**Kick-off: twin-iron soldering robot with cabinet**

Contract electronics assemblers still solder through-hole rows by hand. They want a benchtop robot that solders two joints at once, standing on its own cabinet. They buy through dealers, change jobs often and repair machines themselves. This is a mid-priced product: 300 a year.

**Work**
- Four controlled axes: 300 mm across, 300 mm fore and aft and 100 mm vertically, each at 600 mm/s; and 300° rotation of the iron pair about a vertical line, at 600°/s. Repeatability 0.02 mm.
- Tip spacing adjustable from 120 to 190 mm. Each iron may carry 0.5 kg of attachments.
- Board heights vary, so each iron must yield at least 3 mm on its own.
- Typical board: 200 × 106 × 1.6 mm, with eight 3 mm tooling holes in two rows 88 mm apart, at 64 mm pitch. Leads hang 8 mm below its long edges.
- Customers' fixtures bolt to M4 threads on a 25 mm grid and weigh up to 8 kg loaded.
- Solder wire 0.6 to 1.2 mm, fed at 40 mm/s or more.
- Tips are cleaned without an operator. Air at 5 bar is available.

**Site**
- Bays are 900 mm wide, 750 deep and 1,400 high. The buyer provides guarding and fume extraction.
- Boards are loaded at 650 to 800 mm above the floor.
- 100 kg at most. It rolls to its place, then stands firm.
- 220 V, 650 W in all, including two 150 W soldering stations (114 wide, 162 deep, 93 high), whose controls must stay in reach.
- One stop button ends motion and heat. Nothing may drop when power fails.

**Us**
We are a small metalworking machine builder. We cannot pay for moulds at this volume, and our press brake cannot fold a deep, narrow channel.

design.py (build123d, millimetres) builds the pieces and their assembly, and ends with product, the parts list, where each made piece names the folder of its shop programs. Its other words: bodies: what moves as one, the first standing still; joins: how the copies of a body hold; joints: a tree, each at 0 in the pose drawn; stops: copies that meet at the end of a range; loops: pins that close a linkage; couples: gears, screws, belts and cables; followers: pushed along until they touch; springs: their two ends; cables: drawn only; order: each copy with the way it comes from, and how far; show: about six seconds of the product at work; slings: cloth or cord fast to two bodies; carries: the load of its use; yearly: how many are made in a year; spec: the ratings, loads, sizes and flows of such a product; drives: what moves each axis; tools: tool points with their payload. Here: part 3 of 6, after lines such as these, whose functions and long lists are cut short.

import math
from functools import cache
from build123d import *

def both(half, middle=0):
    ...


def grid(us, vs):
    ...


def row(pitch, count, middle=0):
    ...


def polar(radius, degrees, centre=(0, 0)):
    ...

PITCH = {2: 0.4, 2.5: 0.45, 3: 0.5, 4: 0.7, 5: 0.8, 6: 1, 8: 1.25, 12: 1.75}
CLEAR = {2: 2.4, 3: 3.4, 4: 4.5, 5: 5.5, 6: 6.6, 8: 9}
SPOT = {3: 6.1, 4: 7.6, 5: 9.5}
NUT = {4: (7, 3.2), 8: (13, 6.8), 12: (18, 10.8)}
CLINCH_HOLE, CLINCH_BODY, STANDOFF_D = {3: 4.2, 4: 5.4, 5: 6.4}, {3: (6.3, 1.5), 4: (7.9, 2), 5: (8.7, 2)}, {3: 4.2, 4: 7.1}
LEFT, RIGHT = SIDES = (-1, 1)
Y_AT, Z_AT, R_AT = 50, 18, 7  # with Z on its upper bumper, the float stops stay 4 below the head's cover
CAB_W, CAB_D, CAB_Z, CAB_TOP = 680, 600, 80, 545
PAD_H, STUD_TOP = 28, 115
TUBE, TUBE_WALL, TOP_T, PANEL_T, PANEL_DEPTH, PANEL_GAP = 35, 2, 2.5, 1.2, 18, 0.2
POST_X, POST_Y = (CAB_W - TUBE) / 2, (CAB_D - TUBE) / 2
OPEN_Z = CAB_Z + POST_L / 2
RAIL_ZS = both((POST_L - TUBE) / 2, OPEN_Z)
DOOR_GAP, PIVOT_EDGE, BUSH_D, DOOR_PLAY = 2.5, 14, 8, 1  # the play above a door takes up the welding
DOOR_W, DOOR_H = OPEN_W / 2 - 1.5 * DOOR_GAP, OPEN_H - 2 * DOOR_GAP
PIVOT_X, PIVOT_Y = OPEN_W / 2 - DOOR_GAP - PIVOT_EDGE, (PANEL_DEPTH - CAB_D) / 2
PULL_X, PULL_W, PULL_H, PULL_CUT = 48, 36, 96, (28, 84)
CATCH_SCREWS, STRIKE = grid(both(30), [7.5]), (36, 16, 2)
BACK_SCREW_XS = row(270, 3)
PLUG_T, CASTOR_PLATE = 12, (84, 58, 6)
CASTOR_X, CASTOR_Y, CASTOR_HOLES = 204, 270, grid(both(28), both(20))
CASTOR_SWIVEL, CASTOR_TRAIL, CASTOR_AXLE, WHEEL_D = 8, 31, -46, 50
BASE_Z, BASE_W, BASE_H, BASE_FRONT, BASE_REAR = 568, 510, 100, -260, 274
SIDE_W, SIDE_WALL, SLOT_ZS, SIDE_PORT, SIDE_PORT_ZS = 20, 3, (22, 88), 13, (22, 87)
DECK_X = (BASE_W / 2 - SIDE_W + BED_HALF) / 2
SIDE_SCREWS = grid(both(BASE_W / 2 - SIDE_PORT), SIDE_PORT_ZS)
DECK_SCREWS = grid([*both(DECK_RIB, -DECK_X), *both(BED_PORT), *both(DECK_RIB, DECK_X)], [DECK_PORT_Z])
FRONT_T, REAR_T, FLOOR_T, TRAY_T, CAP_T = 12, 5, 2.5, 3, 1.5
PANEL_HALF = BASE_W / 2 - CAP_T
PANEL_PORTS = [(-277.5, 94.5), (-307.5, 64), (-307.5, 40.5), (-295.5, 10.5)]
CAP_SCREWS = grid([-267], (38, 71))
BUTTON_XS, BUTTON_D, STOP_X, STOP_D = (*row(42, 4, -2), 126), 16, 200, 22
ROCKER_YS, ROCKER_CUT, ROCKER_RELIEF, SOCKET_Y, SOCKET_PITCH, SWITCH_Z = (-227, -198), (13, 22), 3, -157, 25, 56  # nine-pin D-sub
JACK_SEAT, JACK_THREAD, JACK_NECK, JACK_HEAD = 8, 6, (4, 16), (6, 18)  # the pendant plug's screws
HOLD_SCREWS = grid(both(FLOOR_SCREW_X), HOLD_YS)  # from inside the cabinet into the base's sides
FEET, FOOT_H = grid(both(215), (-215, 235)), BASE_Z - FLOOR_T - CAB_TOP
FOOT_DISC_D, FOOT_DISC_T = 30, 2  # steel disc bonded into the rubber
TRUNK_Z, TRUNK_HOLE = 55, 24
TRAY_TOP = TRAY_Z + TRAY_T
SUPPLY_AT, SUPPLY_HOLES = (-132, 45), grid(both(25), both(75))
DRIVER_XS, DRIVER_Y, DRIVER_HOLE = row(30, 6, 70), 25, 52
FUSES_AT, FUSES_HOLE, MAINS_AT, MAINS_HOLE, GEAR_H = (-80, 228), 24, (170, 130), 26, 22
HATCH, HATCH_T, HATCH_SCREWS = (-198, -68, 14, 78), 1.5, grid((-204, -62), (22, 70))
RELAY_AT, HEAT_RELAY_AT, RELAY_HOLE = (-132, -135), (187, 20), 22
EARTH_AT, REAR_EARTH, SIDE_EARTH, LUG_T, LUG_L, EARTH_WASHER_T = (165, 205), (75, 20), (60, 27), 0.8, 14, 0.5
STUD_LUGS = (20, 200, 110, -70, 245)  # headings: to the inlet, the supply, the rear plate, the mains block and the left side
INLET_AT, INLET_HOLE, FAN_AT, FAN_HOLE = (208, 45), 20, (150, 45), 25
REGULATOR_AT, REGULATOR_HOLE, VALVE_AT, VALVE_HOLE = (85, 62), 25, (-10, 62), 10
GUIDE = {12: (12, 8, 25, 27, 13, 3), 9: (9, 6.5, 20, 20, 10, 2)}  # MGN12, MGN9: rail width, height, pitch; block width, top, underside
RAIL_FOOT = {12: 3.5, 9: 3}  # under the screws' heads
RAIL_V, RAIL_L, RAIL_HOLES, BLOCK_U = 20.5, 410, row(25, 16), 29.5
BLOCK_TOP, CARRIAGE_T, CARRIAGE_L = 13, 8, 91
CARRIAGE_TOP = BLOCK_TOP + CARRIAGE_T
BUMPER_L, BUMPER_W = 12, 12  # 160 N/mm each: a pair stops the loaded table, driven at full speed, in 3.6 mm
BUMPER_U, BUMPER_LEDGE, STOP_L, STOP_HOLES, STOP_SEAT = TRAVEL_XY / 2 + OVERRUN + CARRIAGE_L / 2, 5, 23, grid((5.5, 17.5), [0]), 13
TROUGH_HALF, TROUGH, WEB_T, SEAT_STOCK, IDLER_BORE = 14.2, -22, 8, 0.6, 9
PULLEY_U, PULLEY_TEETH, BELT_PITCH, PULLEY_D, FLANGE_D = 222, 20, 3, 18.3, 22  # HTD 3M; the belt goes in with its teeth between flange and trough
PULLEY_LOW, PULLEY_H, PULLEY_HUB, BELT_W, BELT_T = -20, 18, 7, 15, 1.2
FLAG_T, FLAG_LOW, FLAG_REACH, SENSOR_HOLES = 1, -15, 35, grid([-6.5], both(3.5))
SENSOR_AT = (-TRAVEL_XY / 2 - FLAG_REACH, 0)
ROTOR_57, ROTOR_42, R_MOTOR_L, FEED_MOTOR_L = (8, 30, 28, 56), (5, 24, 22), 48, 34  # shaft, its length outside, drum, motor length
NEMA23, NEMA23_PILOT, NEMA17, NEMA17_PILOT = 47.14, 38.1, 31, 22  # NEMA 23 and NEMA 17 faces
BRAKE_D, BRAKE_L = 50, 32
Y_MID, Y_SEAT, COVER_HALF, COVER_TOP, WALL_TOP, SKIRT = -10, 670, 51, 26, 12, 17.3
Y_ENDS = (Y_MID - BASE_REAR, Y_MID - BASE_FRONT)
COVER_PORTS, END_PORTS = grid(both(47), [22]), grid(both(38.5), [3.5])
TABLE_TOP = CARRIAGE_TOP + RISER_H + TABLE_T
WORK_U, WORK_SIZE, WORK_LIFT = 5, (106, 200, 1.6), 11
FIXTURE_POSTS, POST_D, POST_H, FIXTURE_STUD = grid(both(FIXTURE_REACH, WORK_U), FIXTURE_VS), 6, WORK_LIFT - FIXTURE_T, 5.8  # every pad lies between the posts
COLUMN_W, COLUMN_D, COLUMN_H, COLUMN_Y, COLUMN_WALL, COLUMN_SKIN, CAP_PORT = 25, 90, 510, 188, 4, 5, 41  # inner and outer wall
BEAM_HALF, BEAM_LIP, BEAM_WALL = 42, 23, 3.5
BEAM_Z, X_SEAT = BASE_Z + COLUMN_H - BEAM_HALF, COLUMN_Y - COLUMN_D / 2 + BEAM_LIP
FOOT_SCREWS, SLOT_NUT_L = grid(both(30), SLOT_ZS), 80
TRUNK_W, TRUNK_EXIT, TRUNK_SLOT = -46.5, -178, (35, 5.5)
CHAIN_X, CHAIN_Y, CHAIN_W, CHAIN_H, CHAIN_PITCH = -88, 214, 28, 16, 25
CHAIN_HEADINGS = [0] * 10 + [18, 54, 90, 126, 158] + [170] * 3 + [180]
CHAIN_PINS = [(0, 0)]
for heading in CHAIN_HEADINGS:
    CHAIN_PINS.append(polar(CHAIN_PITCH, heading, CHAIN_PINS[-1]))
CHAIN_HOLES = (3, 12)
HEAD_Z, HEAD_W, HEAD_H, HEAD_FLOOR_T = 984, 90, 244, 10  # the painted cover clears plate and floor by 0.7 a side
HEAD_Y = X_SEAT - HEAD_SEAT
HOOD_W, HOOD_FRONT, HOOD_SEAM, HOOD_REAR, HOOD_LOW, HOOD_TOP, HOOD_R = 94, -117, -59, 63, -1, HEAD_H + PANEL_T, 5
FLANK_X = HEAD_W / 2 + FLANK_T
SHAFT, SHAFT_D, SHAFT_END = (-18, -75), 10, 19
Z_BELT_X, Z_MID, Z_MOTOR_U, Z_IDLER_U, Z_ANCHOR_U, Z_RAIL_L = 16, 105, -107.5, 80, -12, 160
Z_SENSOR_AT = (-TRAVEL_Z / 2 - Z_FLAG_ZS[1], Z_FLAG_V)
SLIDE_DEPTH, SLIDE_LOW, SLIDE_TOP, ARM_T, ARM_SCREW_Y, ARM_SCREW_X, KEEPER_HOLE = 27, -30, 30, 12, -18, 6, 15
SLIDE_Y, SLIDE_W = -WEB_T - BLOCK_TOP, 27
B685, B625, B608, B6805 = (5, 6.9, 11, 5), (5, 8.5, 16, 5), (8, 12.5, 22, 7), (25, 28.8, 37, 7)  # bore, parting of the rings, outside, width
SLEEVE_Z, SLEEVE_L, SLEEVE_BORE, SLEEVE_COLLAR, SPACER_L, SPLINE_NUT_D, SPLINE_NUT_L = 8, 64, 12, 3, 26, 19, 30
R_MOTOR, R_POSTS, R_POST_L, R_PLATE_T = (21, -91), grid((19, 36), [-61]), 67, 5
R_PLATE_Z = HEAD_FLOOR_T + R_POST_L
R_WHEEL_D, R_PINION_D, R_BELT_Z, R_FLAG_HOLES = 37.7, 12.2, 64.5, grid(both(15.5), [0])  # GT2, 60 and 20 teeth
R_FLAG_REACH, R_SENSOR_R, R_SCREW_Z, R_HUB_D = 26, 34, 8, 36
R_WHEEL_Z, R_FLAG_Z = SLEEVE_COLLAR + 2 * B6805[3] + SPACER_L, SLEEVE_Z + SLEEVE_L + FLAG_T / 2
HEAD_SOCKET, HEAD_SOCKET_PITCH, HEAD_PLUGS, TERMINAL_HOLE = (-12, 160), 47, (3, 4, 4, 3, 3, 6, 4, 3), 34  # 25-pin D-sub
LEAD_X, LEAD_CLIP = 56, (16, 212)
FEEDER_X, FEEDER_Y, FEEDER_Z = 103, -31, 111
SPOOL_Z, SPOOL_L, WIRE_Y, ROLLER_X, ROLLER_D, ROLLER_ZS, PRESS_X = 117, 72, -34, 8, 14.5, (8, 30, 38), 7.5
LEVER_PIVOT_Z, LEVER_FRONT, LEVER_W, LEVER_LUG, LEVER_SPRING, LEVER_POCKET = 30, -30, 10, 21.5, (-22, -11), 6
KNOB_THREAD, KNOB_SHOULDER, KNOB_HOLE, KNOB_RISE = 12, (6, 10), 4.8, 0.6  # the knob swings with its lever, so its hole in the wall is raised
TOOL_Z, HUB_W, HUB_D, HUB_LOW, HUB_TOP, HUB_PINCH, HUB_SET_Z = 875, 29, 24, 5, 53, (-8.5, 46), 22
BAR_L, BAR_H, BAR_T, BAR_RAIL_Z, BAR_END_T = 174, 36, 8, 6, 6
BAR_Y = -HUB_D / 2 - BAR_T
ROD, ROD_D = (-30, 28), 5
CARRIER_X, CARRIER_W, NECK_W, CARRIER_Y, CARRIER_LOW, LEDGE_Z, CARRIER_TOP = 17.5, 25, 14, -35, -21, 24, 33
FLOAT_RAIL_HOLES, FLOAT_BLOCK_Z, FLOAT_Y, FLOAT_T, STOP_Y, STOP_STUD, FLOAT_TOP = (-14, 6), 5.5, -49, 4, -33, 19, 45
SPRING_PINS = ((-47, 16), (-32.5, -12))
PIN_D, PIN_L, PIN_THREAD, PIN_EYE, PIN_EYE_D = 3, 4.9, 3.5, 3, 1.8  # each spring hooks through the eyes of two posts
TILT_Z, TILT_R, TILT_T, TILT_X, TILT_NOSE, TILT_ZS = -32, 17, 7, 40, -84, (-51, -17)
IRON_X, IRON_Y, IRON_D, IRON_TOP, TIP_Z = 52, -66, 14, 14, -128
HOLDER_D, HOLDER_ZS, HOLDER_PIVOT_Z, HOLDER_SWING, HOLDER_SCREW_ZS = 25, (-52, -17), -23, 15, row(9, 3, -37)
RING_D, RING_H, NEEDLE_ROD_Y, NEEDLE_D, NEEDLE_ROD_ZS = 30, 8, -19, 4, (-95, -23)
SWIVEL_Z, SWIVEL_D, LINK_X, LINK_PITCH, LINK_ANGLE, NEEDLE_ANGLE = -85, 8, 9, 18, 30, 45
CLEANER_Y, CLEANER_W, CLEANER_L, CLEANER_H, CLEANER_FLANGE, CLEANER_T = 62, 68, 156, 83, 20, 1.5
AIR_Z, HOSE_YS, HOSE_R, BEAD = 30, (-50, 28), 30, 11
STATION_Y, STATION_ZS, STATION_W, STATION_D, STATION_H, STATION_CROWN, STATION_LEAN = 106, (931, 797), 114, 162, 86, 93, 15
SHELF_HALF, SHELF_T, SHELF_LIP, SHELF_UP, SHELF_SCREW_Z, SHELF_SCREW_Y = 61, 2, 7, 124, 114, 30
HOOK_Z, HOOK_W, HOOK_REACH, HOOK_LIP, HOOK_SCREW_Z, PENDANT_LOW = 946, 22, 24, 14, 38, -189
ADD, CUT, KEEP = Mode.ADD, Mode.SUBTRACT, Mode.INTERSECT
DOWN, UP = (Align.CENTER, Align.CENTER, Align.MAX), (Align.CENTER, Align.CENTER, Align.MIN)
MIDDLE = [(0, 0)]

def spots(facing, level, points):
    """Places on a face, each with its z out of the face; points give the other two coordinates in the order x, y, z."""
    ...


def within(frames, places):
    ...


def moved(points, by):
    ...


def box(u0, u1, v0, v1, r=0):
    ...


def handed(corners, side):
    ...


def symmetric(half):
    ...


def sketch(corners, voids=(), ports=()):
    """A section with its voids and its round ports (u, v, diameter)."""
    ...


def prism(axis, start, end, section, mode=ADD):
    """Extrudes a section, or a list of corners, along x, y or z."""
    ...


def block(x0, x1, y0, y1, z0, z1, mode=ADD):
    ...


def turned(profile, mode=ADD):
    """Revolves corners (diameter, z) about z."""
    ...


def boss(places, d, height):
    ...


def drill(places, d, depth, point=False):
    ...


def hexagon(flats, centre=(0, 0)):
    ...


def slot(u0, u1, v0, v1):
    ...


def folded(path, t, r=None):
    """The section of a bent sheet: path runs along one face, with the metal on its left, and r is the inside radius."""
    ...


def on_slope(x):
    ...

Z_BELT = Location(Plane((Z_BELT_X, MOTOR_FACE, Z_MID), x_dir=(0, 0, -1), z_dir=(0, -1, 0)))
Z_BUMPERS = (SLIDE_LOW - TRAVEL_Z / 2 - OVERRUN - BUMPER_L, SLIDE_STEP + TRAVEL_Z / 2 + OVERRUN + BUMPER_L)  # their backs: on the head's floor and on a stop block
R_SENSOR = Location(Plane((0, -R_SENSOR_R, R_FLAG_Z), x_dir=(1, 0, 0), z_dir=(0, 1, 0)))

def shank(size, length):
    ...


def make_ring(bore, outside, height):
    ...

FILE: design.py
def make_outer_ring(bearing):
    return make_ring(bearing[1] + 0.1, bearing[2], bearing[3])


def make_dowel(d, length):
    with BuildPart() as part:
        swell = d + 0.08
        turned([(0, 0), (d - 0.6, 0), (d, 0.3), (d, length / 2 + 0.2), (swell, length / 2 + 1), (swell, length - 0.3), (d - 0.6, length), (0, length)])
    return part.part


def make_shoulder_screw():
    with BuildPart() as part:
        turned([*shank(4, 30)[:3], (4, -25.2), (4.96, -25.2), (4.96, 0), (9, 0), (9, 4), (0, 4)])
        prism("z", 1.5, 4, hexagon(3), CUT)
    return part.part


def make_thumb_screw():
    with BuildPart() as part:
        d, neck = KNOB_SHOULDER
        top = neck + 7.5
        turned([*shank(3, KNOB_THREAD), (d, 0), (d, neck), (10, neck), (11, neck + 0.5), (11, top - 0.5), (10, top), (0, top)])
        drill(spots("+z", top, [polar(5.7, 20 * k) for k in range(18)]), 1, top - neck)
    return part.part


def make_spring_post():
    with BuildPart() as part:
        turned([*shank(2, PIN_THREAD), (PIN_D, 0), (PIN_D, PIN_L), (0, PIN_L)])
        drill(spots("+y", PIN_D / 2, [(0, PIN_EYE)]), PIN_EYE_D, PIN_D)
    return part.part


def make_collar():
    with BuildPart() as part:
        turned(box(ROD_D + 0.05, 10, -3, 3))
        drill(spots("-y", -5, MIDDLE), 3, 4)
    return part.part


# ---------------------------------------------------------------- bought: cabinet and base fittings
def make_foot_pad():
    with BuildPart() as part:
        turned([(0, 0), (68, 0, 3), (70, 11, 3), (32, PAD_H), (0, PAD_H)])
    return part.part


def make_foot_stud():
    with BuildPart() as part:
        turned([(0, PAD_H), (30, PAD_H), (28, PAD_H + 2), (12, PAD_H + 2), (12, STUD_TOP), (0, STUD_TOP)])
        prism("z", PAD_H + 2, PAD_H + 11, hexagon(18))
        prism("z", PAD_H + 16, PAD_H + 26, hexagon(18))
    return part.part


def make_castor_top():
    with BuildPart() as part:
        prism("z", -2.5, 0, sketch(box(-36, 36, -28, 28, 6), ports=[(*p, CLEAR[6]) for p in CASTOR_HOLES]))
        boss(spots("-z", -2.5, MIDDLE), 38, 3.5)
    return part.part


def make_castor_fork():
    with BuildPart() as part:
        boss(spots("-z", -6, MIDDLE), 42, 6)
        prism("y", -16, 16, [(13, -10), (8, -22, 10), (-15, -38, 12), (4 - CASTOR_TRAIL, CASTOR_AXLE - 15, 10), (-47, -39, 5), (-63, -39, 5), (-58, -25, 5), (-23, -15), (-20, -10)])
        block(-70, 30, -13.5, 13.5, -90, -18, CUT)
        prism("y", -15, 15, folded([(-91, -42), (-82, -46), (-66, -27), (-27, -18.5)], 2))  # brake pedal
        boss(spots("+y", 16, [(-55, -32)]) + spots("-y", -16, [(-55, -32)]), 6, 1)
        boss(spots("+y", -19, [(-CASTOR_TRAIL, CASTOR_AXLE)]), 8, 38)
        for side in SIDES:
            prism("y", side * 16, side * 21, hexagon(12, (-CASTOR_TRAIL, CASTOR_AXLE)))
    return part.part


def make_castor_wheel():
    with BuildPart() as part:
        turned([(8.1, -13), (20, -13), (22, -9), (34, -9), (36, -12), (WHEEL_D, -12, 4), (WHEEL_D, 12, 4), (36, 12), (34, 9), (22, 9), (20, 13), (8.1, 13)])
    return part.part


def make_door_bush(flange):
    with BuildPart() as part:
        turned([(5.2, -6), (BUSH_D - 0.5, -6), (BUSH_D + 0.1, -3), (BUSH_D + 0.1, 0), (11, 0), (11, flange), (5.2, flange)])
    return part.part


def make_clinch_nut(size):
    with BuildPart() as part:
        ring, (d, h) = CLINCH_HOLE[size] + 0.1, CLINCH_BODY[size]  # the serrated ring bites into the sheet
        turned([(size, -0.9), (ring, -0.9), (ring, 0), (d, 0), (d, h), (size, h)])
    return part.part


def make_door_catch():
    with BuildPart() as part:
        block(-38, 38, PANEL_DEPTH - TUBE / 2, 14, 0, 12)
        drill(spots("+z", 12, CATCH_SCREWS), CLEAR[4], 12)
    return part.part


def make_flush_pull():
    with BuildPart() as part:
        w, h = PULL_CUT[0] / 2 - 0.1, PULL_CUT[1] / 2 - 0.1
        prism("z", *both(PULL_H / 2), symmetric([(PULL_W / 2, 0), (PULL_W / 2, -2), (8, -4, 30)]))
        prism("y", 0, 14, box(-w, w, -h, h, 1))
        for side in SIDES:
            prism("z", -20, 20, handed([(w - 1, PANEL_T + 0.05), (w + 0.6, PANEL_T + 0.05), (w, 6), (w - 1, 6)], side))  # barbs
            block(-20, 20, -5, -1.5, side * 39.7, side * 40.3, CUT)
        prism("y", -5, 12.5, box(-5, w - 1.2, -39, 39, 1), CUT)
        block(1.2 - w, 0, 0, 12.5, -39, 39, CUT)
    return part.part


def make_rubber_foot():
    with BuildPart() as part:
        turned([(0, -FOOT_H), (34, -FOOT_H, 2), (40, 0), (0, 0)])
        drill(spots("+z", 0, MIDDLE), FOOT_DISC_D, FOOT_DISC_T)
    return part.part


def make_foot_bolt():
    with BuildPart() as part:
        turned([(0, -FOOT_DISC_T), (FOOT_DISC_D, -FOOT_DISC_T), (FOOT_DISC_D, 0), (8, 0), (8, 14), (0, 14)])
    return part.part


def make_slot_nut():
    with BuildPart() as part:
        block(-5, 5, *both(SLOT_NUT_L / 2), -4, 0)
        drill(spots("+z", 0, grid([0], both(30))), 5, 4)
    return part.part


def make_slot_strip():
    with BuildPart() as part:
        prism("y", BASE_FRONT, COLUMN_Y - SLOT_NUT_L / 2, symmetric([(2, -0.2), (2, -1.5), (3, -1.5), (3, -2), (4, -2), (4, -6.8), (3, -6.8), (3, -3), (1, -3), (1, -1.2)]))
    return part.part


# ---------------------------------------------------------------- bought: guides and drives
def rail_section(size, play=0):
    half, high = GUIDE[size][0] / 2 + play, GUIDE[size][1]
    return symmetric([(half, 0), (half, high - 3.4), (half - 1, high - 2.4), (half, high - 1.4), (half, high + play)])


def make_rail(size, start, end, holes):
    with BuildPart() as part:
        prism("x", start, end, rail_section(size))
        high = GUIDE[size][1]
        drill(spots("+z", high, grid(holes, [0])), 3.5, high)
        drill(spots("+z", high, grid(holes, [0])), 6, high - RAIL_FOOT[size])
    return part.part


@cache
def make_guide_block(size, length, along, across):
    with BuildPart() as part:
        width, top, under = GUIDE[size][3:]
        block(*both(length / 2 - 5), *both(width / 2), under, top)
        block(*both(length / 2), *both(width / 2 - 0.4), under, top - 0.5)  # end caps with their wipers
        prism("x", *both(length), rail_section(size, 0.03), CUT)
        drill(spots("+z", top, grid(both(along / 2), both(across / 2))), 3, 4)
    return part.part


def make_bumper():
    with BuildPart() as part:
        block(-BUMPER_L, 0, *both(BUMPER_W / 2), BLOCK_TOP, CARRIAGE_TOP)
    return part.part


def stator_section(half, corner):
    return symmetric([(half - corner, -half), (half, corner - half), (half, half - corner), (half - corner, half)])


def rotor_profile(d, outside, drum, length, play=0):
    """A stepper's shaft with its magnet drum; with play, the room for it in the stator."""
    d, drum, tail, low, high = d + play, drum + 5 * play, 2 - length - play, 10 - length - play, play - 10
    return [(0, tail), (d, tail), (d, low), (drum, low), (drum, high), (d, high), (d, outside - 0.4), (d - 0.8, outside), (0, outside)]


def make_stepper_57(brake=False):
    with BuildPart() as part:
        prism("z", -5, 0, sketch(box(*both(28.2), *both(28.2), 4), ports=[(*p, 5) for p in grid(both(NEMA23 / 2), both(NEMA23 / 2))]))
        prism("z", -56, -5, symmetric([(18.5, -28.2), (18.5, -18.5, 4), (28.2, -18.5), (28.2, 18.5), (18.5, 18.5, 4), (18.5, 28.2)]))
        boss(spots("+z", 0, MIDDLE), NEMA23_PILOT, 1.6)
        turned(rotor_profile(*ROTOR_57, 0.06), CUT)
        if brake:
            boss(spots("-z", -ROTOR_57[3], MIDDLE), BRAKE_D, BRAKE_L)
    return part.part


def make_stepper_42(length):
    with BuildPart() as part:
        prism("z", -length, 0, stator_section(21, 6))
        for z in (-length, -8):
            prism("z", z, z + 8, stator_section(21.15, 3.5))
        boss(spots("+z", 0, MIDDLE), NEMA17_PILOT, 2)
        turned(rotor_profile(*ROTOR_42, length, 0.06), CUT)
        drill(spots("+z", 0, grid(both(NEMA17 / 2), both(NEMA17 / 2))), 3, 4.5)
    return part.part


def make_rotor(d, outside, drum, length):
    with BuildPart() as part:
        turned(rotor_profile(d, outside, drum, length))
        block(d / 2 - 0.5, d, -d, d, 4, outside, CUT)
    return part.part


def tooth_gaps(d, teeth, gap, top, width):
    drill(spots("+z", top, [polar(d / 2 - 0.2, 360 * (k + 0.5) / teeth) for k in range(teeth)]), gap, width)


def pulley_rim():
    return [(FLANGE_D, 0), (FLANGE_D, 1), (PULLEY_D, 1), (PULLEY_D, PULLEY_H - 1), (FLANGE_D, PULLEY_H - 1), (FLANGE_D, PULLEY_H)]


PULLEY_SCREWS = spots("+x", 8.5, [(0, -PULLEY_HUB / 2)]) + spots("+y", 8.5, [(0, -PULLEY_HUB / 2)])


def make_drive_pulley():
    with BuildPart() as part:
        turned([(8, -PULLEY_HUB), (17, -PULLEY_HUB), (17, 0), *pulley_rim(), (8, PULLEY_H)])
        tooth_gaps(PULLEY_D, PULLEY_TEETH, 1.8, PULLEY_H - 1, PULLEY_H - 2)
        drill(PULLEY_SCREWS, 4, 6)
    return part.part


def make_idler():
    with BuildPart() as part:
        seat, width = B685[2] - 0.01, B685[3]  # a press fit for bearing 685
        turned([(seat + 0.6, 0), *pulley_rim(), (seat + 0.6, PULLEY_H), (seat, PULLEY_H - 0.3), (seat, PULLEY_H - width), (IDLER_BORE, PULLEY_H - width), (IDLER_BORE, width), (seat, width), (seat, 0.3)])
        tooth_gaps(PULLEY_D, PULLEY_TEETH, 1.8, PULLEY_H - 1, PULLEY_H - 2)
    return part.part


def make_r_pinion():
    with BuildPart() as part:
        turned([(5, 0), (16, 0), (16, 8), (R_PINION_D, 8), (R_PINION_D, 15), (16, 15), (16, 16), (5, 16)])
        tooth_gaps(R_PINION_D, 20, 1.1, 15, 7)
        drill(spots("+x", 8, [(0, 4)]), 3, 7)
    return part.part

R_WHEEL_SCREWS = [spots(facing, side * R_HUB_D / 2, [(0, R_SCREW_Z)])[0] for facing, side in (("-x", -1), ("-y", -1), ("+y", 1))]


def make_r_wheel():
    with BuildPart() as part:
        turned([(B6805[0], 0), (28, 0), (28, 4), (R_HUB_D, 4), (R_HUB_D, 12), (42, 12), (42, 13), (R_WHEEL_D, 13), (R_WHEEL_D, 20), (42, 20), (42, 21), (B6805[0], 21)])
        tooth_gaps(R_WHEEL_D, 60, 1.1, 20, 7)
        drill(R_WHEEL_SCREWS, 4, 7)
        drill(spots("+z", 21, R_FLAG_HOLES), 2, 6)
    return part.part


def belt_loop(d1, d2, span):
    slope = math.degrees(math.acos((d1 - d2) / 2 / span))
    with BuildSketch() as loop:
        with BuildLine():
            first = CenterArc((0, 0), d1 / 2, slope, 360 - 2 * slope)
            second = CenterArc((span, 0), d2 / 2, -slope, 2 * slope)
            Line(first @ 1, second @ 0)
            Line(second @ 1, first @ 0)
        make_face()
    return loop.sketch


def make_belt(d1, d2, span, width, t):
    """The belt's back."""
    with BuildPart() as part:
        prism("z", 0, width, belt_loop(d1 + 2 * t, d2 + 2 * t, span))
        prism("z", 0, width, belt_loop(d1, d2, span), CUT)
    return part.part


def make_photo_sensor():
    """A fork that is open along x, with its screw tab behind it."""
    with BuildPart() as part:
        half = 6.7
        prism("z", 0, 3, sketch(box(-10, 0, -half, half, 1), ports=[(*p, 3.2) for p in SENSOR_HOLES]))
        block(-3, 3, -half, half, 0, 12)
        block(-3, 3, -3, 3, 5.5, 12, CUT)
    return part.part


SHAFT_SHOULDER = HEAD_Z + Z_MID + Z_AT + SLIDE_TOP + ARM_T - B608[3] - TOOL_Z


def make_spline_shaft():
    with BuildPart() as part:
        top = SHAFT_SHOULDER + SHAFT_END
        turned([(0, HUB_LOW), (9, HUB_LOW), (SHAFT_D, HUB_LOW + 0.5), (SHAFT_D, SHAFT_SHOULDER), (8, SHAFT_SHOULDER), (8, top - 0.6), (6.8, top), (0, top)])
        for side in SIDES:
            block(-1, 1, side * 4.2, side * 6, 0, top, CUT)  # ball grooves
        block(-5, 5, 4, 6, *both(4, HUB_SET_Z), CUT)
    return part.part


def make_spline_nut():
    with BuildPart() as part:
        turned(box(SHAFT_D + 0.06, SPLINE_NUT_D, 0, SPLINE_NUT_L))
        for side in SIDES:
            block(-0.97, 0.97, side * 4.25, side * 6, 0, SPLINE_NUT_L)  # rows of balls
        prism("x", 8, 10, slot(-1.55, 1.55, *both(5, SPLINE_NUT_L / 2)), CUT)
    return part.part


@cache
def make_chain_link(inner, foot):
    """foot: -1 or 1 makes it an end bracket, with one drilled bar on that side."""
    with BuildPart() as part:
        half, high, end = CHAIN_W / 2, CHAIN_H / 2, -2 if foot else 3.5
        for side in SIDES:
            prism("y", side * (half - 2.5 + 0.3 * inner), side * (half - 0.5 * inner), box(-7, CHAIN_PITCH + 7, -high, high, 7))
            if foot in (0, side):
                block(end, CHAIN_PITCH - end, 1 - half, half - 1, side * (high - 1.5), side * high)
        if foot:
            drill(spots("+z", high, grid([u if foot < 0 else CHAIN_PITCH - u for u in CHAIN_HOLES], [0])), CLEAR[3], CHAIN_H)
    return part.part


def make_drag_chain():
    with BuildPart() as part:
        feet = {0: -1, len(CHAIN_HEADINGS) - 1: 1}
        add([Location((x, 0, z), (0, -heading, 0)) * make_chain_link(k % 2, feet.get(k, 0)) for k, ((x, z), heading) in enumerate(zip(CHAIN_PINS, CHAIN_HEADINGS))])
    return part.part


# ---------------------------------------------------------------- bought: electrics and air
def make_power_supply():
    with BuildPart() as part:
        block(-57.5, 57.5, -107.5, 107.5, 0, 30)
        block(-50, 50, 95, 107.5, 18, 30, CUT)
        drill(spots("+z", 30, [(10, -50)]), 56, 1.5)
        drill(spots("-z", 0, SUPPLY_HOLES), 4, 6)
    return part.part


def make_driver():
    with BuildPart() as part:
        block(-13, 13, -46, 46, 0, 56)
        prism("z", 0, 3, sketch(box(-13, 13, -57, 57, 2), ports=[(0, y, CLEAR[3]) for y in both(DRIVER_HOLE)]))
        for z in row(7, 6, 30):
            block(9, 13, -46, 46, z - 2, z + 2, CUT)  # cooling fins
        block(-12, -5, -54, 54, 14, 48)  # keyed plugs: signals in front, supply and motor behind
    return part.part


def flanged_block(half):
    prism("z", 0, 3, sketch(box(*both(half + 5), -10, 10, 2), ports=[(x, 0, CLEAR[3]) for x in both(half)]))
    block(*both(half - 5), -10, 10, 3, GEAR_H)


def make_terminal_strip(half, plugs):
    """A header with two rows of poles, and on it a keyed plug for each lead."""
    with BuildPart() as part:
        flanged_block(half)
        pitch = 2 * (half - 5) / sum(plugs)
        for side in SIDES:
            block(-half, half, side * 8.5, side * 10, GEAR_H / 2, GEAR_H, CUT)
        for k in range(1, len(plugs)):
            block(*both(0.3, 5 - half + pitch * sum(plugs[:k])), -10, 10, GEAR_H / 2, GEAR_H, CUT)
    return part.part


def make_fuse_block():
    with BuildPart() as part:
        flanged_block(FUSES_HOLE)
        for x in row(6, len(DRIVER_XS)):
            block(*both(1.9, x), -2, 9, GEAR_H, GEAR_H + 8)
    return part.part


def make_mains_block():
    with BuildPart() as part:
        flanged_block(MAINS_HOLE)
        for x in both(7):
            block(*both(1, x), -12, 12, 3, GEAR_H + 4)  # barriers
    return part.part


def make_relay():
    with BuildPart() as part:
        prism("z", 0, 3, sketch(box(*both(RELAY_HOLE + 5), -10, 10, 2), ports=[(x, 0, CLEAR[3]) for x in both(RELAY_HOLE)]))
        block(-16, 16, -25, 25, 0, 36)
    return part.part


def make_mains_inlet():
    with BuildPart() as part:
        prism("z", 0, 3, sketch(box(-25, 25, -18, 18, 5), ports=[(x, 0, CLEAR[3]) for x in both(INLET_HOLE)]))
        prism("z", -40, 0, box(-14, 14, -16, 16, 2))
        prism("z", -13, 3, symmetric([(12, -3), (12, 8), (7, 13)]), CUT)
        for x, y in ((-7, 3), (0, 7), (7, 3)):
            block(*both(1, x), *both(2, y), -13, -1)
    return part.part


def make_earth_lug():
    with BuildPart() as part:
        boss(spots("+z", 0, MIDDLE), 8, LUG_T)
        block(0, 9, -1.5, 1.5, 0, LUG_T)
        prism("x", 7, LUG_L, box(-1.8, 1.8, 0, 3.6, 1.4))
        drill(spots("+z", LUG_T, MIDDLE), 4.3, LUG_T)
    return part.part


def make_fan():
    with BuildPart() as part:
        prism("z", 0, 15, sketch(box(-30, 30, -30, 30, 4), ports=[(0, 0, 57)] + [(*p, CLEAR[4]) for p in grid(both(FAN_HOLE), both(FAN_HOLE))]))
        boss(spots("+z", 0, MIDDLE), 26, 14)
        block(-29, 29, -1.5, 1.5, 0, 2)
        with PolarLocations(19, 7), Locations(Location((0, 0, 8), (35, 0, 0))):
            Box(16, 11, 1)
    return part.part


def make_gland():
    with BuildPart() as part:
        turned([(7, -8), (12, -8), (12, 5.5), (16.7, 5.5), (16.7, 16), (15.9, 17), (12, 22), (7, 22)])
        prism("z", 0, 3.5, sketch(hexagon(15), ports=[(0, 0, 7)]))
    return part.part


def make_grommet(hole, length, neck, lip):
    """Its lip catches behind a thin wall, or is squeezed in a deep hole."""
    with BuildPart() as part:
        turned([(hole - 2, -length), (hole, -length), (hole, -neck - 1.5), (hole + 2 * lip, -neck), (hole, -neck), (hole, 0), (hole + 3, 0), (hole + 3, 1), (hole - 2, 1)])
    return part.part


def make_slot_grommet():
    with BuildPart() as part:
        u, v = TRUNK_SLOT
        prism("z", 0, 1, slot(*both(u + 1.5), *both(v + 1.5)))
        prism("z", -BEAM_WALL, 0, slot(*both(u + 0.1), *both(v + 0.1)))  # squeezed in the wall
        prism("z", -BEAM_WALL, 1, slot(*both(u - 0.8), *both(v - 0.8)), CUT)
    return part.part


def make_lead_clip():
    with BuildPart() as part:
        prism("z", 0, 1.5, box(-9, 9, -9, 9, 2))
        prism("x", -3, 3, symmetric([(4, 1), (4, LEAD_X - FLANK_X + 4, 3.5)]))
        drill(spots("+x", 3, [(0, LEAD_X - FLANK_X)]), 4.5, 6)
    return part.part


def make_push_button():
    with BuildPart() as part:
        turned([(0, -26), (13, -26), (13, -16), (BUTTON_D, -16), (BUTTON_D, 0), (19, 0), (19, 0.8), (16.5, 2), (13, 2), (13, 1), (12, 1), (12, 2.2, 0.5), (0, 2.2)])
    return part.part


def make_stop_body():
    with BuildPart() as part:
        turned([(0, -38), (21, -38), (21, -14), (STOP_D, -14), (STOP_D, 0), (30, 0), (30, 7), (26, 9), (0, 9)])
    return part.part


def make_stop_mushroom():
    with BuildPart() as part:
        turned([(0, 9), (34, 9), (36, 11), (36, 17, 2), (19, 19), (18, 18.2), (0, 18.2)])
    return part.part


def make_rocker():
    with BuildPart() as part:
        w, h = ROCKER_CUT[0] / 2 - 0.1, ROCKER_CUT[1] / 2 - 0.1
        prism("z", 0, 2, box(-12.5, 12.5, -7.5, 7.5, 1))
        prism("z", -18, 0, box(-h, h, -w, w, 0.5))
        prism("y", -5, 5, [(-9.5, 2), (9.5, 2), (9.5, 2.6), (0, 3.4), (-9.5, 7)])
        for side in SIDES:
            prism("y", -3, 3, handed([(h - 1, -3.05), (h + 0.6, -3.05), (h, -8), (h - 1, -8)], side))  # sprung barbs
            block(side * (h - 2), side * (h - 0.8), -w, w, -14, -0.5, CUT)
    return part.part


def make_pendant_socket():
    with BuildPart() as part:
        prism("z", 0, 1, sketch(box(-6.3, 6.3, -15.5, 15.5, 1), ports=[(0, y, 3.2) for y in both(SOCKET_PITCH / 2)]))
        prism("z", -SIDE_W - 2, 0, box(-5.4, 5.4, -9.4, 9.4, 2.6))
        prism("z", 1, 7, box(-4, 4, -8.2, 8.2, 2.5))
    return part.part


def make_pendant_plug():
    with BuildPart() as part:
        jacks = grid([0], both(SOCKET_PITCH / 2))
        prism("x", -7.5, 7.5, symmetric([(16, 4, 1), (16, 17, 1), (9.5, 18, 1), (8, 34, 3), (5, 38)]))
        prism("z", 4, 7, box(-8.3, 8.3, -16.8, 16.8, 1.5))
        drill(spots("-z", 4, jacks), SPOT[3], 2)  # it seats on the socket's jack posts
        drill(spots("-z", 0, jacks), CLEAR[3] - 0.2, JACK_SEAT)
        drill(spots("-z", JACK_SEAT, jacks), JACK_NECK[0] + 0.2, JACK_NECK[1])
        turned([(0, 36), (11, 36), *[corner for k in range(4) for z, d in [(39 + 3.5 * k, 10.5 - 0.6 * k)] for corner in ((d, z), (7, z), (7, z + 1.2), (d, z + 1.2))], (8, 54), (0, 54)])
        for side in SIDES:
            prism("x", side * 7, side * 8, box(-6, 6, 11, 30, 2), CUT)  # finger grips
        prism("z", 4, 7.1, box(-4.1, 4.1, -8.3, 8.3, 2.5), CUT)
    return part.part


def make_jack_screw():
    with BuildPart() as part:
        (neck, rise), (head, high) = JACK_NECK, JACK_HEAD
        turned([*shank(3, JACK_THREAD), (neck, 0), (neck, rise), (head, rise), (head, rise + high), (0, rise + high)])
        drill(spots("+z", rise + high, [polar(head / 2 + 0.1, 45 * k) for k in range(8)]), 1, 12)  # flutes
    return part.part


def make_head_socket():
    with BuildPart() as part:
        prism("z", 0, 1, sketch(box(-26.5, 26.5, -6.3, 6.3, 1), ports=[(x, 0, 3.2) for x in both(HEAD_SOCKET_PITCH / 2)]))
        prism("z", -12, 0, box(-19, 19, -5.4, 5.4, 2.6))
        prism("z", 1, 7, box(-19, 19, -4, 4, 2.5))
    return part.part


def make_jack_post():
    with BuildPart() as part:
        turned([*shank(3, 6), (0, 0)])
        prism("z", 0, 5, hexagon(5))
        drill(spots("+z", 5, MIDDLE), 3, 4.5)
    return part.part


def make_head_plug():
    with BuildPart() as part:
        prism("z", 6, 8, sketch(box(-27.5, 27.5, -8, 8, 2), ports=[(x, 0, 3.2) for x in both(HEAD_SOCKET_PITCH / 2)]))
        prism("y", -8, 8, [(-20.3, 8), (20.3, 8), (20.3, 34, 2), (-8, 34, 3), (-20.3, 20, 3)])
        prism("z", 1.5, 6, box(-19.6, 19.6, -4.6, 4.6, 3))
        prism("z", 1.5, 7.1, box(-19.1, 19.1, -4.1, 4.1, 2.5), CUT)
    return part.part


def make_regulator():
    with BuildPart() as part:
        prism("y", 0, 2, sketch(box(-31, 31, 6, 22, 3), ports=[(x, 14, CLEAR[4]) for x in both(REGULATOR_HOLE)]))
        prism("z", -14, 14, box(-18, 18, 1, 38, 3))
        boss(spots("+z", 14, [(0, 20)]), 26, 20)
        boss(spots("-z", -14, [(0, 20)]), 30, 48)
        boss(spots("+x", -30, [(20, 0)]), 12, 60)
        boss(spots("+y", 38, MIDDLE), 26, 8)
    return part.part


def make_air_valve():
    with BuildPart() as part:
        prism("y", 0, 18, sketch(box(-16, 16, -14, 14, 1), ports=[(x, 0, CLEAR[3]) for x in both(VALVE_HOLE)]))
        block(-11, 11, 1, 22, -44, -14)
        boss(spots("+x", -27, [(11, 8)]), 10, 54)
    return part.part


def make_air_fitting():
    with BuildPart() as part:
        turned([(3, -8), (8, -8), (8, 0), (10, 0), (10, 11), (8, 11), (8, 13), (4, 13), (4, 1), (3, 1)])
        prism("z", 0, 5, sketch(hexagon(12), ports=[(0, 0, 6)]))
    return part.part


def along_hose(s):
    """The place s mm along a jointed hose, which leaves along -x and curls up and over; it is bent by hand to point at its tip."""
    lead, sweep = 33, 205
    turn = min(max(math.degrees((s - lead) / HOSE_R), 0), sweep)
    x, z = polar(s - lead - math.radians(turn) * HOSE_R, 180 - turn, polar(HOSE_R, -90 - turn, (-lead, HOSE_R)))
    return Location((x, 0, z), (0, turn - 90, 0))


def make_hose_root():
    with BuildPart() as part:
        turned([(5, -8), (8, -8), (8, 0), (12, 0), (12, 7), (5, 7)])
        prism("z", 0, 5, sketch(hexagon(14), ports=[(0, 0, 6)]))
    return part.part


def make_hose():
    with BuildPart() as part:
        with BuildPart(mode=Mode.PRIVATE) as bead:
            turned([(6, -BEAD / 2), (9, -BEAD / 2), (15.5, 1, 2), (13, BEAD / 2 - 0.5), (8, BEAD / 2 + 1.6), (4.6, BEAD / 2 + 1.6)])
        add([along_hose(7 + BEAD * (k + 0.5)) * bead.part for k in range(14)])
    return part.part


def make_hose_nozzle():
    with BuildPart() as part:
        turned([(5, 0), (12, 0), (14, 2), (13, 6), (8, 8), (5, 21), (3, 21)])
    return part.part


# ---------------------------------------------------------------- bought: soldering gear and pendant
def make_iron_handle():
    with BuildPart() as part:
        turned([(0, -62), (IRON_D - 0.05, -62), (IRON_D - 0.05, IRON_TOP - 3), (9, IRON_TOP), (0, IRON_TOP)])
    return part.part


def make_iron_heater():
    with BuildPart() as part:
        turned([(0, -109), (9, -109), (9, -96), (13, -95), (14, -94), (14, -87), (11, -87), (11, -62), (0, -62)])
        prism("z", -87, -81, hexagon(12))
    return part.part


def make_iron_tip():
    with BuildPart() as part:
        turned([(0, TIP_Z), (2, TIP_Z), (4, TIP_Z + 8), (8, TIP_Z + 12), (8, -109), (0, -109)])
    return part.part


def make_needle():
    with BuildPart() as part:
        turned([(1.7, -30), (2.2, -30), (2.2, -19), (NEEDLE_D, -16), (NEEDLE_D, 16), (3, 16), (3, 8), (1.7, 8)])
    return part.part


def make_wire_detector():
    with BuildPart() as part:
        turned([(0, -35), (3.4, -35), (5, -31), (5, -6), (6, -6), (6, 0), (0, 0)])
        prism("z", 0, 12, box(-6, 6, -6, 6, 2))
        drill(spots("+z", 12, MIDDLE), 2, 47)
    return part.part


STATION_FACE = Rot(90 - STATION_LEAN, 0, 0)


def station_outline(inset=0):
    half, top = STATION_W / 2 - inset, STATION_H - inset
    return [*symmetric([(36, top, 20), (half - 1, top, 4), (half, inset, 3)]), (0, STATION_CROWN + 2 - inset, 70)]


def station_slice(front, rear):
    lean = 100 * math.tan(math.radians(STATION_LEAN))
    return [(front, 0), (rear, 0), (rear + lean, 100), (front + lean, 100)]


def make_station_case():
    with BuildPart() as part:
        prism("y", 0, STATION_D, station_outline())
        prism("x", *both(STATION_W), station_slice(8, 200), KEEP)
        for side in SIDES:
            block(side * (STATION_W / 2 - 1.5), side * STATION_W, 0, STATION_D, 38, 42, CUT)
            block(side * 41, side * 43, 0, STATION_D, STATION_H - 1, STATION_CROWN, CUT)
    return part.part


def make_station_panel():
    with BuildPart() as part:
        prism("z", -2, -1, moved(station_outline(8), (0, 1.5)))
    return part.part


def make_station_bezel():
    with BuildPart() as part:
        prism("y", -1, 40, station_outline())
        prism("x", *both(STATION_W), station_slice(0, 8), KEEP)
        extrude(STATION_FACE * sketch(moved(station_outline(8), (0, 1.5))), -2, mode=CUT)
        drill(within(STATION_FACE, spots("+z", 0, grid(both(51.5), (7, 83)))), 5, 3)
    return part.part


def make_pad(width, height, thick, r):
    with BuildPart() as part:
        prism("z", 0, thick, box(*both(width / 2), *both(height / 2), r))
    return part.part


def make_station_switch():
    with BuildPart() as part:
        prism("z", 0, 2, box(-9.5, 9.5, -6.5, 6.5, 1))
        prism("y", -4.5, 4.5, [(-7, 2), (7, 2), (7, 5), (0, 3), (-7, 2.6)])
    return part.part


def make_iron_plug():
    with BuildPart() as part:
        turned([(0, 0), (17, 0), (17, 6), (14, 6), (15, 24), (11, 30), (12, 34), (8, 46), (0, 46)])
    return part.part


def pendant_outline():
    return symmetric([(33, PENDANT_LOW, 10), (33, -102, 20), (41, -86, 20), (41, -HOOK_LIP, 10)])


def make_pendant_back():
    with BuildPart() as part:
        prism("x", 3, 18, pendant_outline())
        prism("x", 5, 12, sketch(box(-30, 30, -26, 7, 7), [box(-21, 21, -HOOK_LIP, SHELF_T, 2)]))
        with Locations((11, 0, PENDANT_LOW)):
            Cone(3.5, 6.5, 24, align=DOWN)
    return part.part


def make_pendant_front():
    with BuildPart() as part:
        prism("x", 18, 26, pendant_outline())
        chamfer(part.faces().sort_by(Axis.X)[-1].edges(), 3)
        prism("x", 25, 26, box(-27, 27, -72, -28, 2), CUT)
    return part.part


def make_pendant_keypad():
    with BuildPart() as part:
        prism("x", 26, 26.3, box(-25, 25, -172, -80, 2))
        function, jog, digits = grid(row(17, 3), [-86]), grid(row(13, 3), row(9, 4, -112)), grid(row(12, 4), row(9, 4, -152))
        for keys, width, height in ((function, 11, 8), (jog, 9, 6), (digits, 9.6, 7)):
            with Locations(*spots("+x", 26.3, keys)):
                Box(height, width, 1, align=UP)
    return part.part


def make_work_panel():
    """Six boards in one panel, with the leads of their parts."""
    with BuildPart() as part:
        length, width, t = WORK_SIZE
        holes = [(u, v + s, 1.6) for v in row(32, 6) for u in row(13, 7, WORK_U) for s in (-10, 3)]
        cuts = [slot(*both(4, u), *both(1, v + 11)) for v in row(32, 6) for u in row(13, 7, WORK_U)]
        prism("z", 0, t, sketch(box(*both(length / 2, WORK_U), *both(width / 2)), cuts, [p for p in holes if all(math.dist(p[:2], q) > 4 for q in FIXTURE_POSTS)]))
        drill(spots("+z", t, FIXTURE_POSTS), 3, t)
        boss(spots("-z", 0, grid(both(length / 2 - 2, WORK_U), [v + s for v in row(32, 7) for s in both(1.6)])), 1, 8)
    return part.part


# ---------------------------------------------------------------- where the groups stand
BASE = Pos(0, 0, BASE_Z)
TRAY = BASE * Pos(0, 0, TRAY_TOP)
REAR = BASE_REAR + REAR_T
HEAD = Pos(0, HEAD_Y, HEAD_Z)
X_AXIS = Location(Plane((0, X_SEAT, BEAM_Z), x_dir=(1, 0, 0), z_dir=(0, -1, 0)))
Y_AXIS = Location(Plane((0, Y_MID, Y_SEAT), x_dir=(0, -1, 0), z_dir=(0, 0, 1)))
AXES = [X_AXIS, Y_AXIS, HEAD * Z_BELT]
CARRIAGES = [axis * Pos(u, 0, 0) for axis, u in zip(AXES, (0, Y_AT, -Z_AT))]
ANCHORS = [*CARRIAGES[:2], CARRIAGES[2] * Pos(Z_ANCHOR_U, 0, 0)]
MOTORS = [axis * Pos(u, 0, 0) for axis, u in zip(AXES, (-PULLEY_U, -PULLEY_U, Z_MOTOR_U))]
IDLERS = [axis * Pos(u, 0, PULLEY_LOW) for axis, u in zip(AXES, (PULLEY_U, PULLEY_U, Z_IDLER_U))]
SENSORS = [axis * Pos(*at, TROUGH) for axis, at in zip(AXES, (SENSOR_AT, SENSOR_AT, Z_SENSOR_AT))] + [HEAD * Pos(*SHAFT) * R_SENSOR]
Z_RAIL = HEAD * Location(Plane((SHAFT[0], -WEB_T, Z_MID), x_dir=(0, 0, 1), z_dir=(0, -1, 0)))
BUMPER_PLACES = within(AXES[:2], [Rot(0, 0, turn) * Pos(BUMPER_U + BUMPER_L, v, 0) for turn in (180, 0) for v in both(RAIL_V)])
BUMPER_PLACES += [Z_RAIL * Pos(Z_BUMPERS[1], 0, 0), Z_RAIL * Pos(Z_BUMPERS[0], 0, 0) * Rot(0, 0, 180)]
STOP_BLOCKS = BUMPER_PLACES[:-1]
TABLE_AT = CARRIAGES[1] * Pos(0, 0, TABLE_TOP)
SLIDE = HEAD * Pos(SHAFT[0], SLIDE_Y, Z_MID + Z_AT)
ARM = HEAD * Pos(*SHAFT, Z_MID + Z_AT + SLIDE_TOP)
SPINDLE = HEAD * Pos(*SHAFT, SLEEVE_Z) * Rot(0, 0, R_AT)
R_WHEEL = SPINDLE * Pos(0, 0, R_WHEEL_Z)
R_DRIVE = HEAD * Pos(*R_MOTOR, R_PLATE_Z + R_PLATE_T) * Rot(180, 0, 0)
R_SPAN, R_HEADING = math.dist(SHAFT, R_MOTOR), math.degrees(math.atan2(R_MOTOR[1] - SHAFT[1], R_MOTOR[0] - SHAFT[0]))
TOOL = Pos(SHAFT[0], HEAD_Y + SHAFT[1], TOOL_Z) * Rot(0, 0, R_AT)
CARRIERS = [TOOL * Pos(side * CARRIER_X, 0, 0) for side in SIDES]
BAR_RAIL = TOOL * Location(Plane((0, BAR_Y, BAR_RAIL_Z), x_dir=(1, 0, 0), z_dir=(0, -1, 0)))
FLOAT_RAILS = within(CARRIERS, Location(Plane((0, CARRIER_Y, 0), x_dir=(0, 0, 1), z_dir=(0, -1, 0))))
IRONS = [TOOL * Pos(side * IRON_X, IRON_Y, 0) for side in SIDES]
HOLDERS = [iron * Rot(0, 0, turn) for iron, turn in zip(IRONS, (180, 0))]
TILT_SCREWS = within(CARRIERS, spots("-y", FLOAT_Y - TILT_T, grid(both(TILT_R / 2), [TILT_Z])))
SWING_SCREWS = within(HOLDERS, spots("-x", TILT_X - TILT_T - IRON_X, grid([0], (HOLDER_PIVOT_Z, HOLDER_PIVOT_Z - HOLDER_SWING))))
RINGS = [iron * Pos(0, 0, HOLDER_ZS[0] - RING_H / 2) * Rot(0, turn, 0) for iron, turn in zip(IRONS, (180, 0))]
UPPER_SWIVELS = within(IRONS, Pos(0, NEEDLE_ROD_Y, SWIVEL_Z))
LINKS = within(UPPER_SWIVELS, Pos(LINK_X, 0, 0) * Rot(-LINK_ANGLE, 0, 0))
NEEDLES = within(LINKS, Pos(-LINK_X, 0, -LINK_PITCH) * Rot(LINK_ANGLE + NEEDLE_ANGLE, 0, 0))
SWIVELS = [at * Rot(0, 90, 0) for pair in zip(UPPER_SWIVELS, NEEDLES) for at in pair]
SPRING_WAY = Vector(0, *SPRING_PINS[0]) - Vector(0, *SPRING_PINS[1])
SPRING_POSTS = [within(CARRIERS, [Location(Plane((side * CARRIER_W / 2, *pin), x_dir=SPRING_WAY, z_dir=(side, 0, 0))) for side in SIDES]) for pin in SPRING_PINS]
FEEDERS = [HEAD * Pos(side * FEEDER_X, FEEDER_Y, FEEDER_Z) for side in SIDES]
FEED_DRIVES = [at * Pos(-side * ROLLER_X, 0, 0) * Rot(90, 0, 90) for at, side in zip(FEEDERS, SIDES)]
PRESS_ROLLERS = [at * Pos(side * PRESS_X, LEVER_FRONT, 0) * Rot(90, 0, 0) for at, side in zip(FEEDERS, SIDES)]
SIDE_FACES = [BASE * Pos(side * BASE_W / 2, 0, 0) for side in SIDES]
COLUMNS = within(SIDE_FACES, Pos(0, COLUMN_Y, 0))
COLUMN_TOPS = [BASE * Pos(x, COLUMN_Y, COLUMN_H) for x in both((BASE_W + COLUMN_W) / 2)]
CHAIN = Pos(CHAIN_X, CHAIN_Y, BASE_Z + COLUMN_H + CHAIN_H / 2)
CORNERS = spots("+z", 0, grid(both(POST_X), both(POST_Y)))
CASTORS = spots("+z", CAB_Z - CASTOR_PLATE[2], grid(both(CASTOR_X), both(CASTOR_Y)))
FORKS = within(CASTORS, Rot(0, 0, CASTOR_SWIVEL))
FRONT_RAILS = [Pos(0, -POST_Y, z) * Rot(0, turn, 0) for z, turn in zip(RAIL_ZS, (0, 180))]
DOORS = [Pos(side * PIVOT_X, PIVOT_Y, OPEN_Z) for side in SIDES]
BUSHES = spots("+z", TUBE / 2, grid(both(PIVOT_X), [PIVOT_Y + POST_Y]))
PIVOTS = within(DOORS, spots("+z", PANEL_T - DOOR_H / 2, MIDDLE) + spots("-z", DOOR_H / 2 - PANEL_T, MIDDLE))
CLEANER = BASE * Pos(-DECK_X, CLEANER_Y, BASE_H)
HOSES = within(CLEANER, [Pos(-CLEANER_W / 2, y, AIR_Z) for y in HOSE_YS])
STATIONS = [Pos(-BASE_W / 2 - COLUMN_W - SHELF_HALF, STATION_Y, z) for z in STATION_ZS]
STATION_FACES = within(STATIONS, STATION_FACE)
SHELF_SCREWS = within(STATIONS, spots("-x", SHELF_HALF - SHELF_T, grid(both(SHELF_SCREW_Y, COLUMN_Y - STATION_Y), [SHELF_SCREW_Z])))
HOOK = Pos(BASE_W / 2 + COLUMN_W, COLUMN_Y, HOOK_Z)
SOCKET = within(BASE, spots("+x", BASE_W / 2, [(SOCKET_Y, SWITCH_Z)]))
HEAD_PLUG = within(HEAD, spots("+y", HOOD_REAR, [HEAD_SOCKET]))
JACK_POSTS = within(HEAD_PLUG, spots("+z", 1, grid(both(HEAD_SOCKET_PITCH / 2), [0])))
EARTH_SCREWS = spots("-y", BASE_REAR, [REAR_EARTH]) + spots("-x", BASE_W / 2 - SIDE_W, [SIDE_EARTH]) + spots("+x", SIDE_W - BASE_W / 2, [SIDE_EARTH])
LUGS = [Pos(*EARTH_AT, NUT[4][1] + k * LUG_T) * Rot(0, 0, turn) for k, turn in enumerate(STUD_LUGS)]
LUGS += [at * Pos(0, 0, EARTH_WASHER_T) * Rot(0, 0, turn) for at, turn in zip(EARTH_SCREWS, (0, 90, 90))]
SQUARE_17 = grid(both(NEMA17 / 2), both(NEMA17 / 2))


def outward(half, points):
    """The same places on a left and a right face."""
    return spots("-x", -half, points) + spots("+x", half, points)


def raised(places, *heights):
    return within(places, [Pos(0, 0, z) for z in heights])


def threads(places, size, depth, male=False, pitch=None):
    return [{"male": male, "d": size, "pitch": pitch or PITCH[size], "from": tuple(at.position), "to": tuple((at * Pos(0, 0, -depth)).position)} for at in places]


PLACES = {
    "Cabinet post": raised(CORNERS, OPEN_Z),
    "Front rail": FRONT_RAILS,
    "Rear rail": [Pos(0, POST_Y, z) for z in RAIL_ZS],
    "Side rail": [Pos(x, 0, z) for x, z in grid(both(POST_X), RAIL_ZS)],
    "Foot plug": raised(CORNERS, CAB_Z),
    "Castor plate": CASTORS,
    "Cabinet top": [Pos(0, 0, CAB_TOP - TOP_T)],
    "Robot boss": spots("+z", CAB_TOP, HOLD_SCREWS),
    "Robot screw": spots("-z", CAB_TOP - TOP_T, HOLD_SCREWS),
    "Cabinet floor": [Pos(0, 0, CAB_Z + TUBE)],
    "Side panel": [Pos(side * (CAB_W - PANEL_DEPTH) / 2, 0, OPEN_Z) * Rot(0, 0, 90 * side) for side in SIDES],
    "Rear panel": [Pos(0, CAB_D / 2, OPEN_Z)],
    "Rear panel screw": spots("+y", CAB_D / 2 + PANEL_T, grid(BACK_SCREW_XS, RAIL_ZS)),
    "Left door": DOORS[:1],
    "Right door": DOORS[1:],
    "Lower door bush": within(FRONT_RAILS[0], BUSHES),
    "Upper door bush": within(FRONT_RAILS[1], BUSHES),
    "Door strike": [door * Pos(side * (PIVOT_EDGE - DOOR_W + PANEL_T + STRIKE[0] / 2), PANEL_DEPTH / 2, DOOR_H / 2 - PANEL_T) for door, side in zip(DOORS, SIDES)],
    "Door nut": PIVOTS,
    "Door pivot": raised(PIVOTS, 2),
    "Door catch": raised(FRONT_RAILS[1], TUBE / 2),
    "Catch screw": within(FRONT_RAILS[1], spots("+z", TUBE / 2 + 12, CATCH_SCREWS)),
    "Flush pull": [Pos(PULL_X, -CAB_D / 2, OPEN_Z)],
    "Foot pad": CORNERS,
    "Foot stud": CORNERS,
    "Foot lock nut": raised(CORNERS, CAB_Z - NUT[12][1]),
    "Castor top": CASTORS,
    "Castor fork": FORKS,
    "Castor wheel": within(FORKS, spots("+y", 0, [(-CASTOR_TRAIL, CASTOR_AXLE)])),
    "Castor screw": within(CASTORS, spots("-z", -2.5, CASTOR_HOLES)),

    "Left base side": SIDE_FACES[:1],
    "Right base side": SIDE_FACES[1:],
    "Trunk grommet": within(SIDE_FACES[0], spots("+x", SIDE_W, [(COLUMN_Y, TRUNK_Z)])),
    "Slot strip": within(BASE, outward(BASE_W / 2, grid([0], SLOT_ZS))),
    "Slot nut": within(BASE, outward(BASE_W / 2 - 2, grid([COLUMN_Y], SLOT_ZS))),
    "Left deck": [BASE * Pos(-DECK_X, 0, BASE_H)],
    "Right deck": [BASE * Pos(DECK_X, 0, BASE_H)],
    "Y bed": [Y_AXIS],
    "Y cover": [Y_AXIS],
    "Y end plate": [Y_AXIS * Pos(Y_ENDS[0] - CAP_T, 0, 0), Y_AXIS * Pos(Y_ENDS[1], 0, 0)],
    "Y cover screw": within(Y_AXIS, spots("-x", Y_ENDS[0] - CAP_T, COVER_PORTS) + spots("+x", Y_ENDS[1] + CAP_T, COVER_PORTS)),
    "Y end screw": within(Y_AXIS, spots("-x", Y_ENDS[0] - CAP_T, END_PORTS) + spots("+x", Y_ENDS[1] + CAP_T, END_PORTS)),
    "Front plate": [BASE * Pos(0, BASE_FRONT, 0)],
    "Rear plate": [BASE * Pos(0, BASE_REAR, 0)],
    "Hatch": [BASE * Pos(0, REAR, 0)],
    "Hatch screw": within(BASE, spots("+y", REAR + HATCH_T, HATCH_SCREWS)),
    "Front side screw": within(BASE, spots("-y", BASE_FRONT - FRONT_T + 5, SIDE_SCREWS)),
    "Rear side screw": within(BASE, spots("+y", REAR, SIDE_SCREWS)),
    "Front deck screw": within(BASE, spots("-y", BASE_FRONT - FRONT_T + 5, DECK_SCREWS)),
    "Rear deck screw": within(BASE, spots("+y", REAR, DECK_SCREWS)),
    "Front panel": [BASE],
    "Panel cap": [BASE * Pos(x, 0, 0) for x in both(PANEL_HALF + CAP_T / 2)],
    "Panel screw": within(BASE, outward(BASE_W / 2, PANEL_PORTS)),
    "Panel cap screw": within(BASE, outward(BASE_W / 2, CAP_SCREWS)),
    "Push button": [BASE * on_slope(x) for x in BUTTON_XS],
    "Button nut": raised([BASE * on_slope(x) for x in BUTTON_XS], -6),
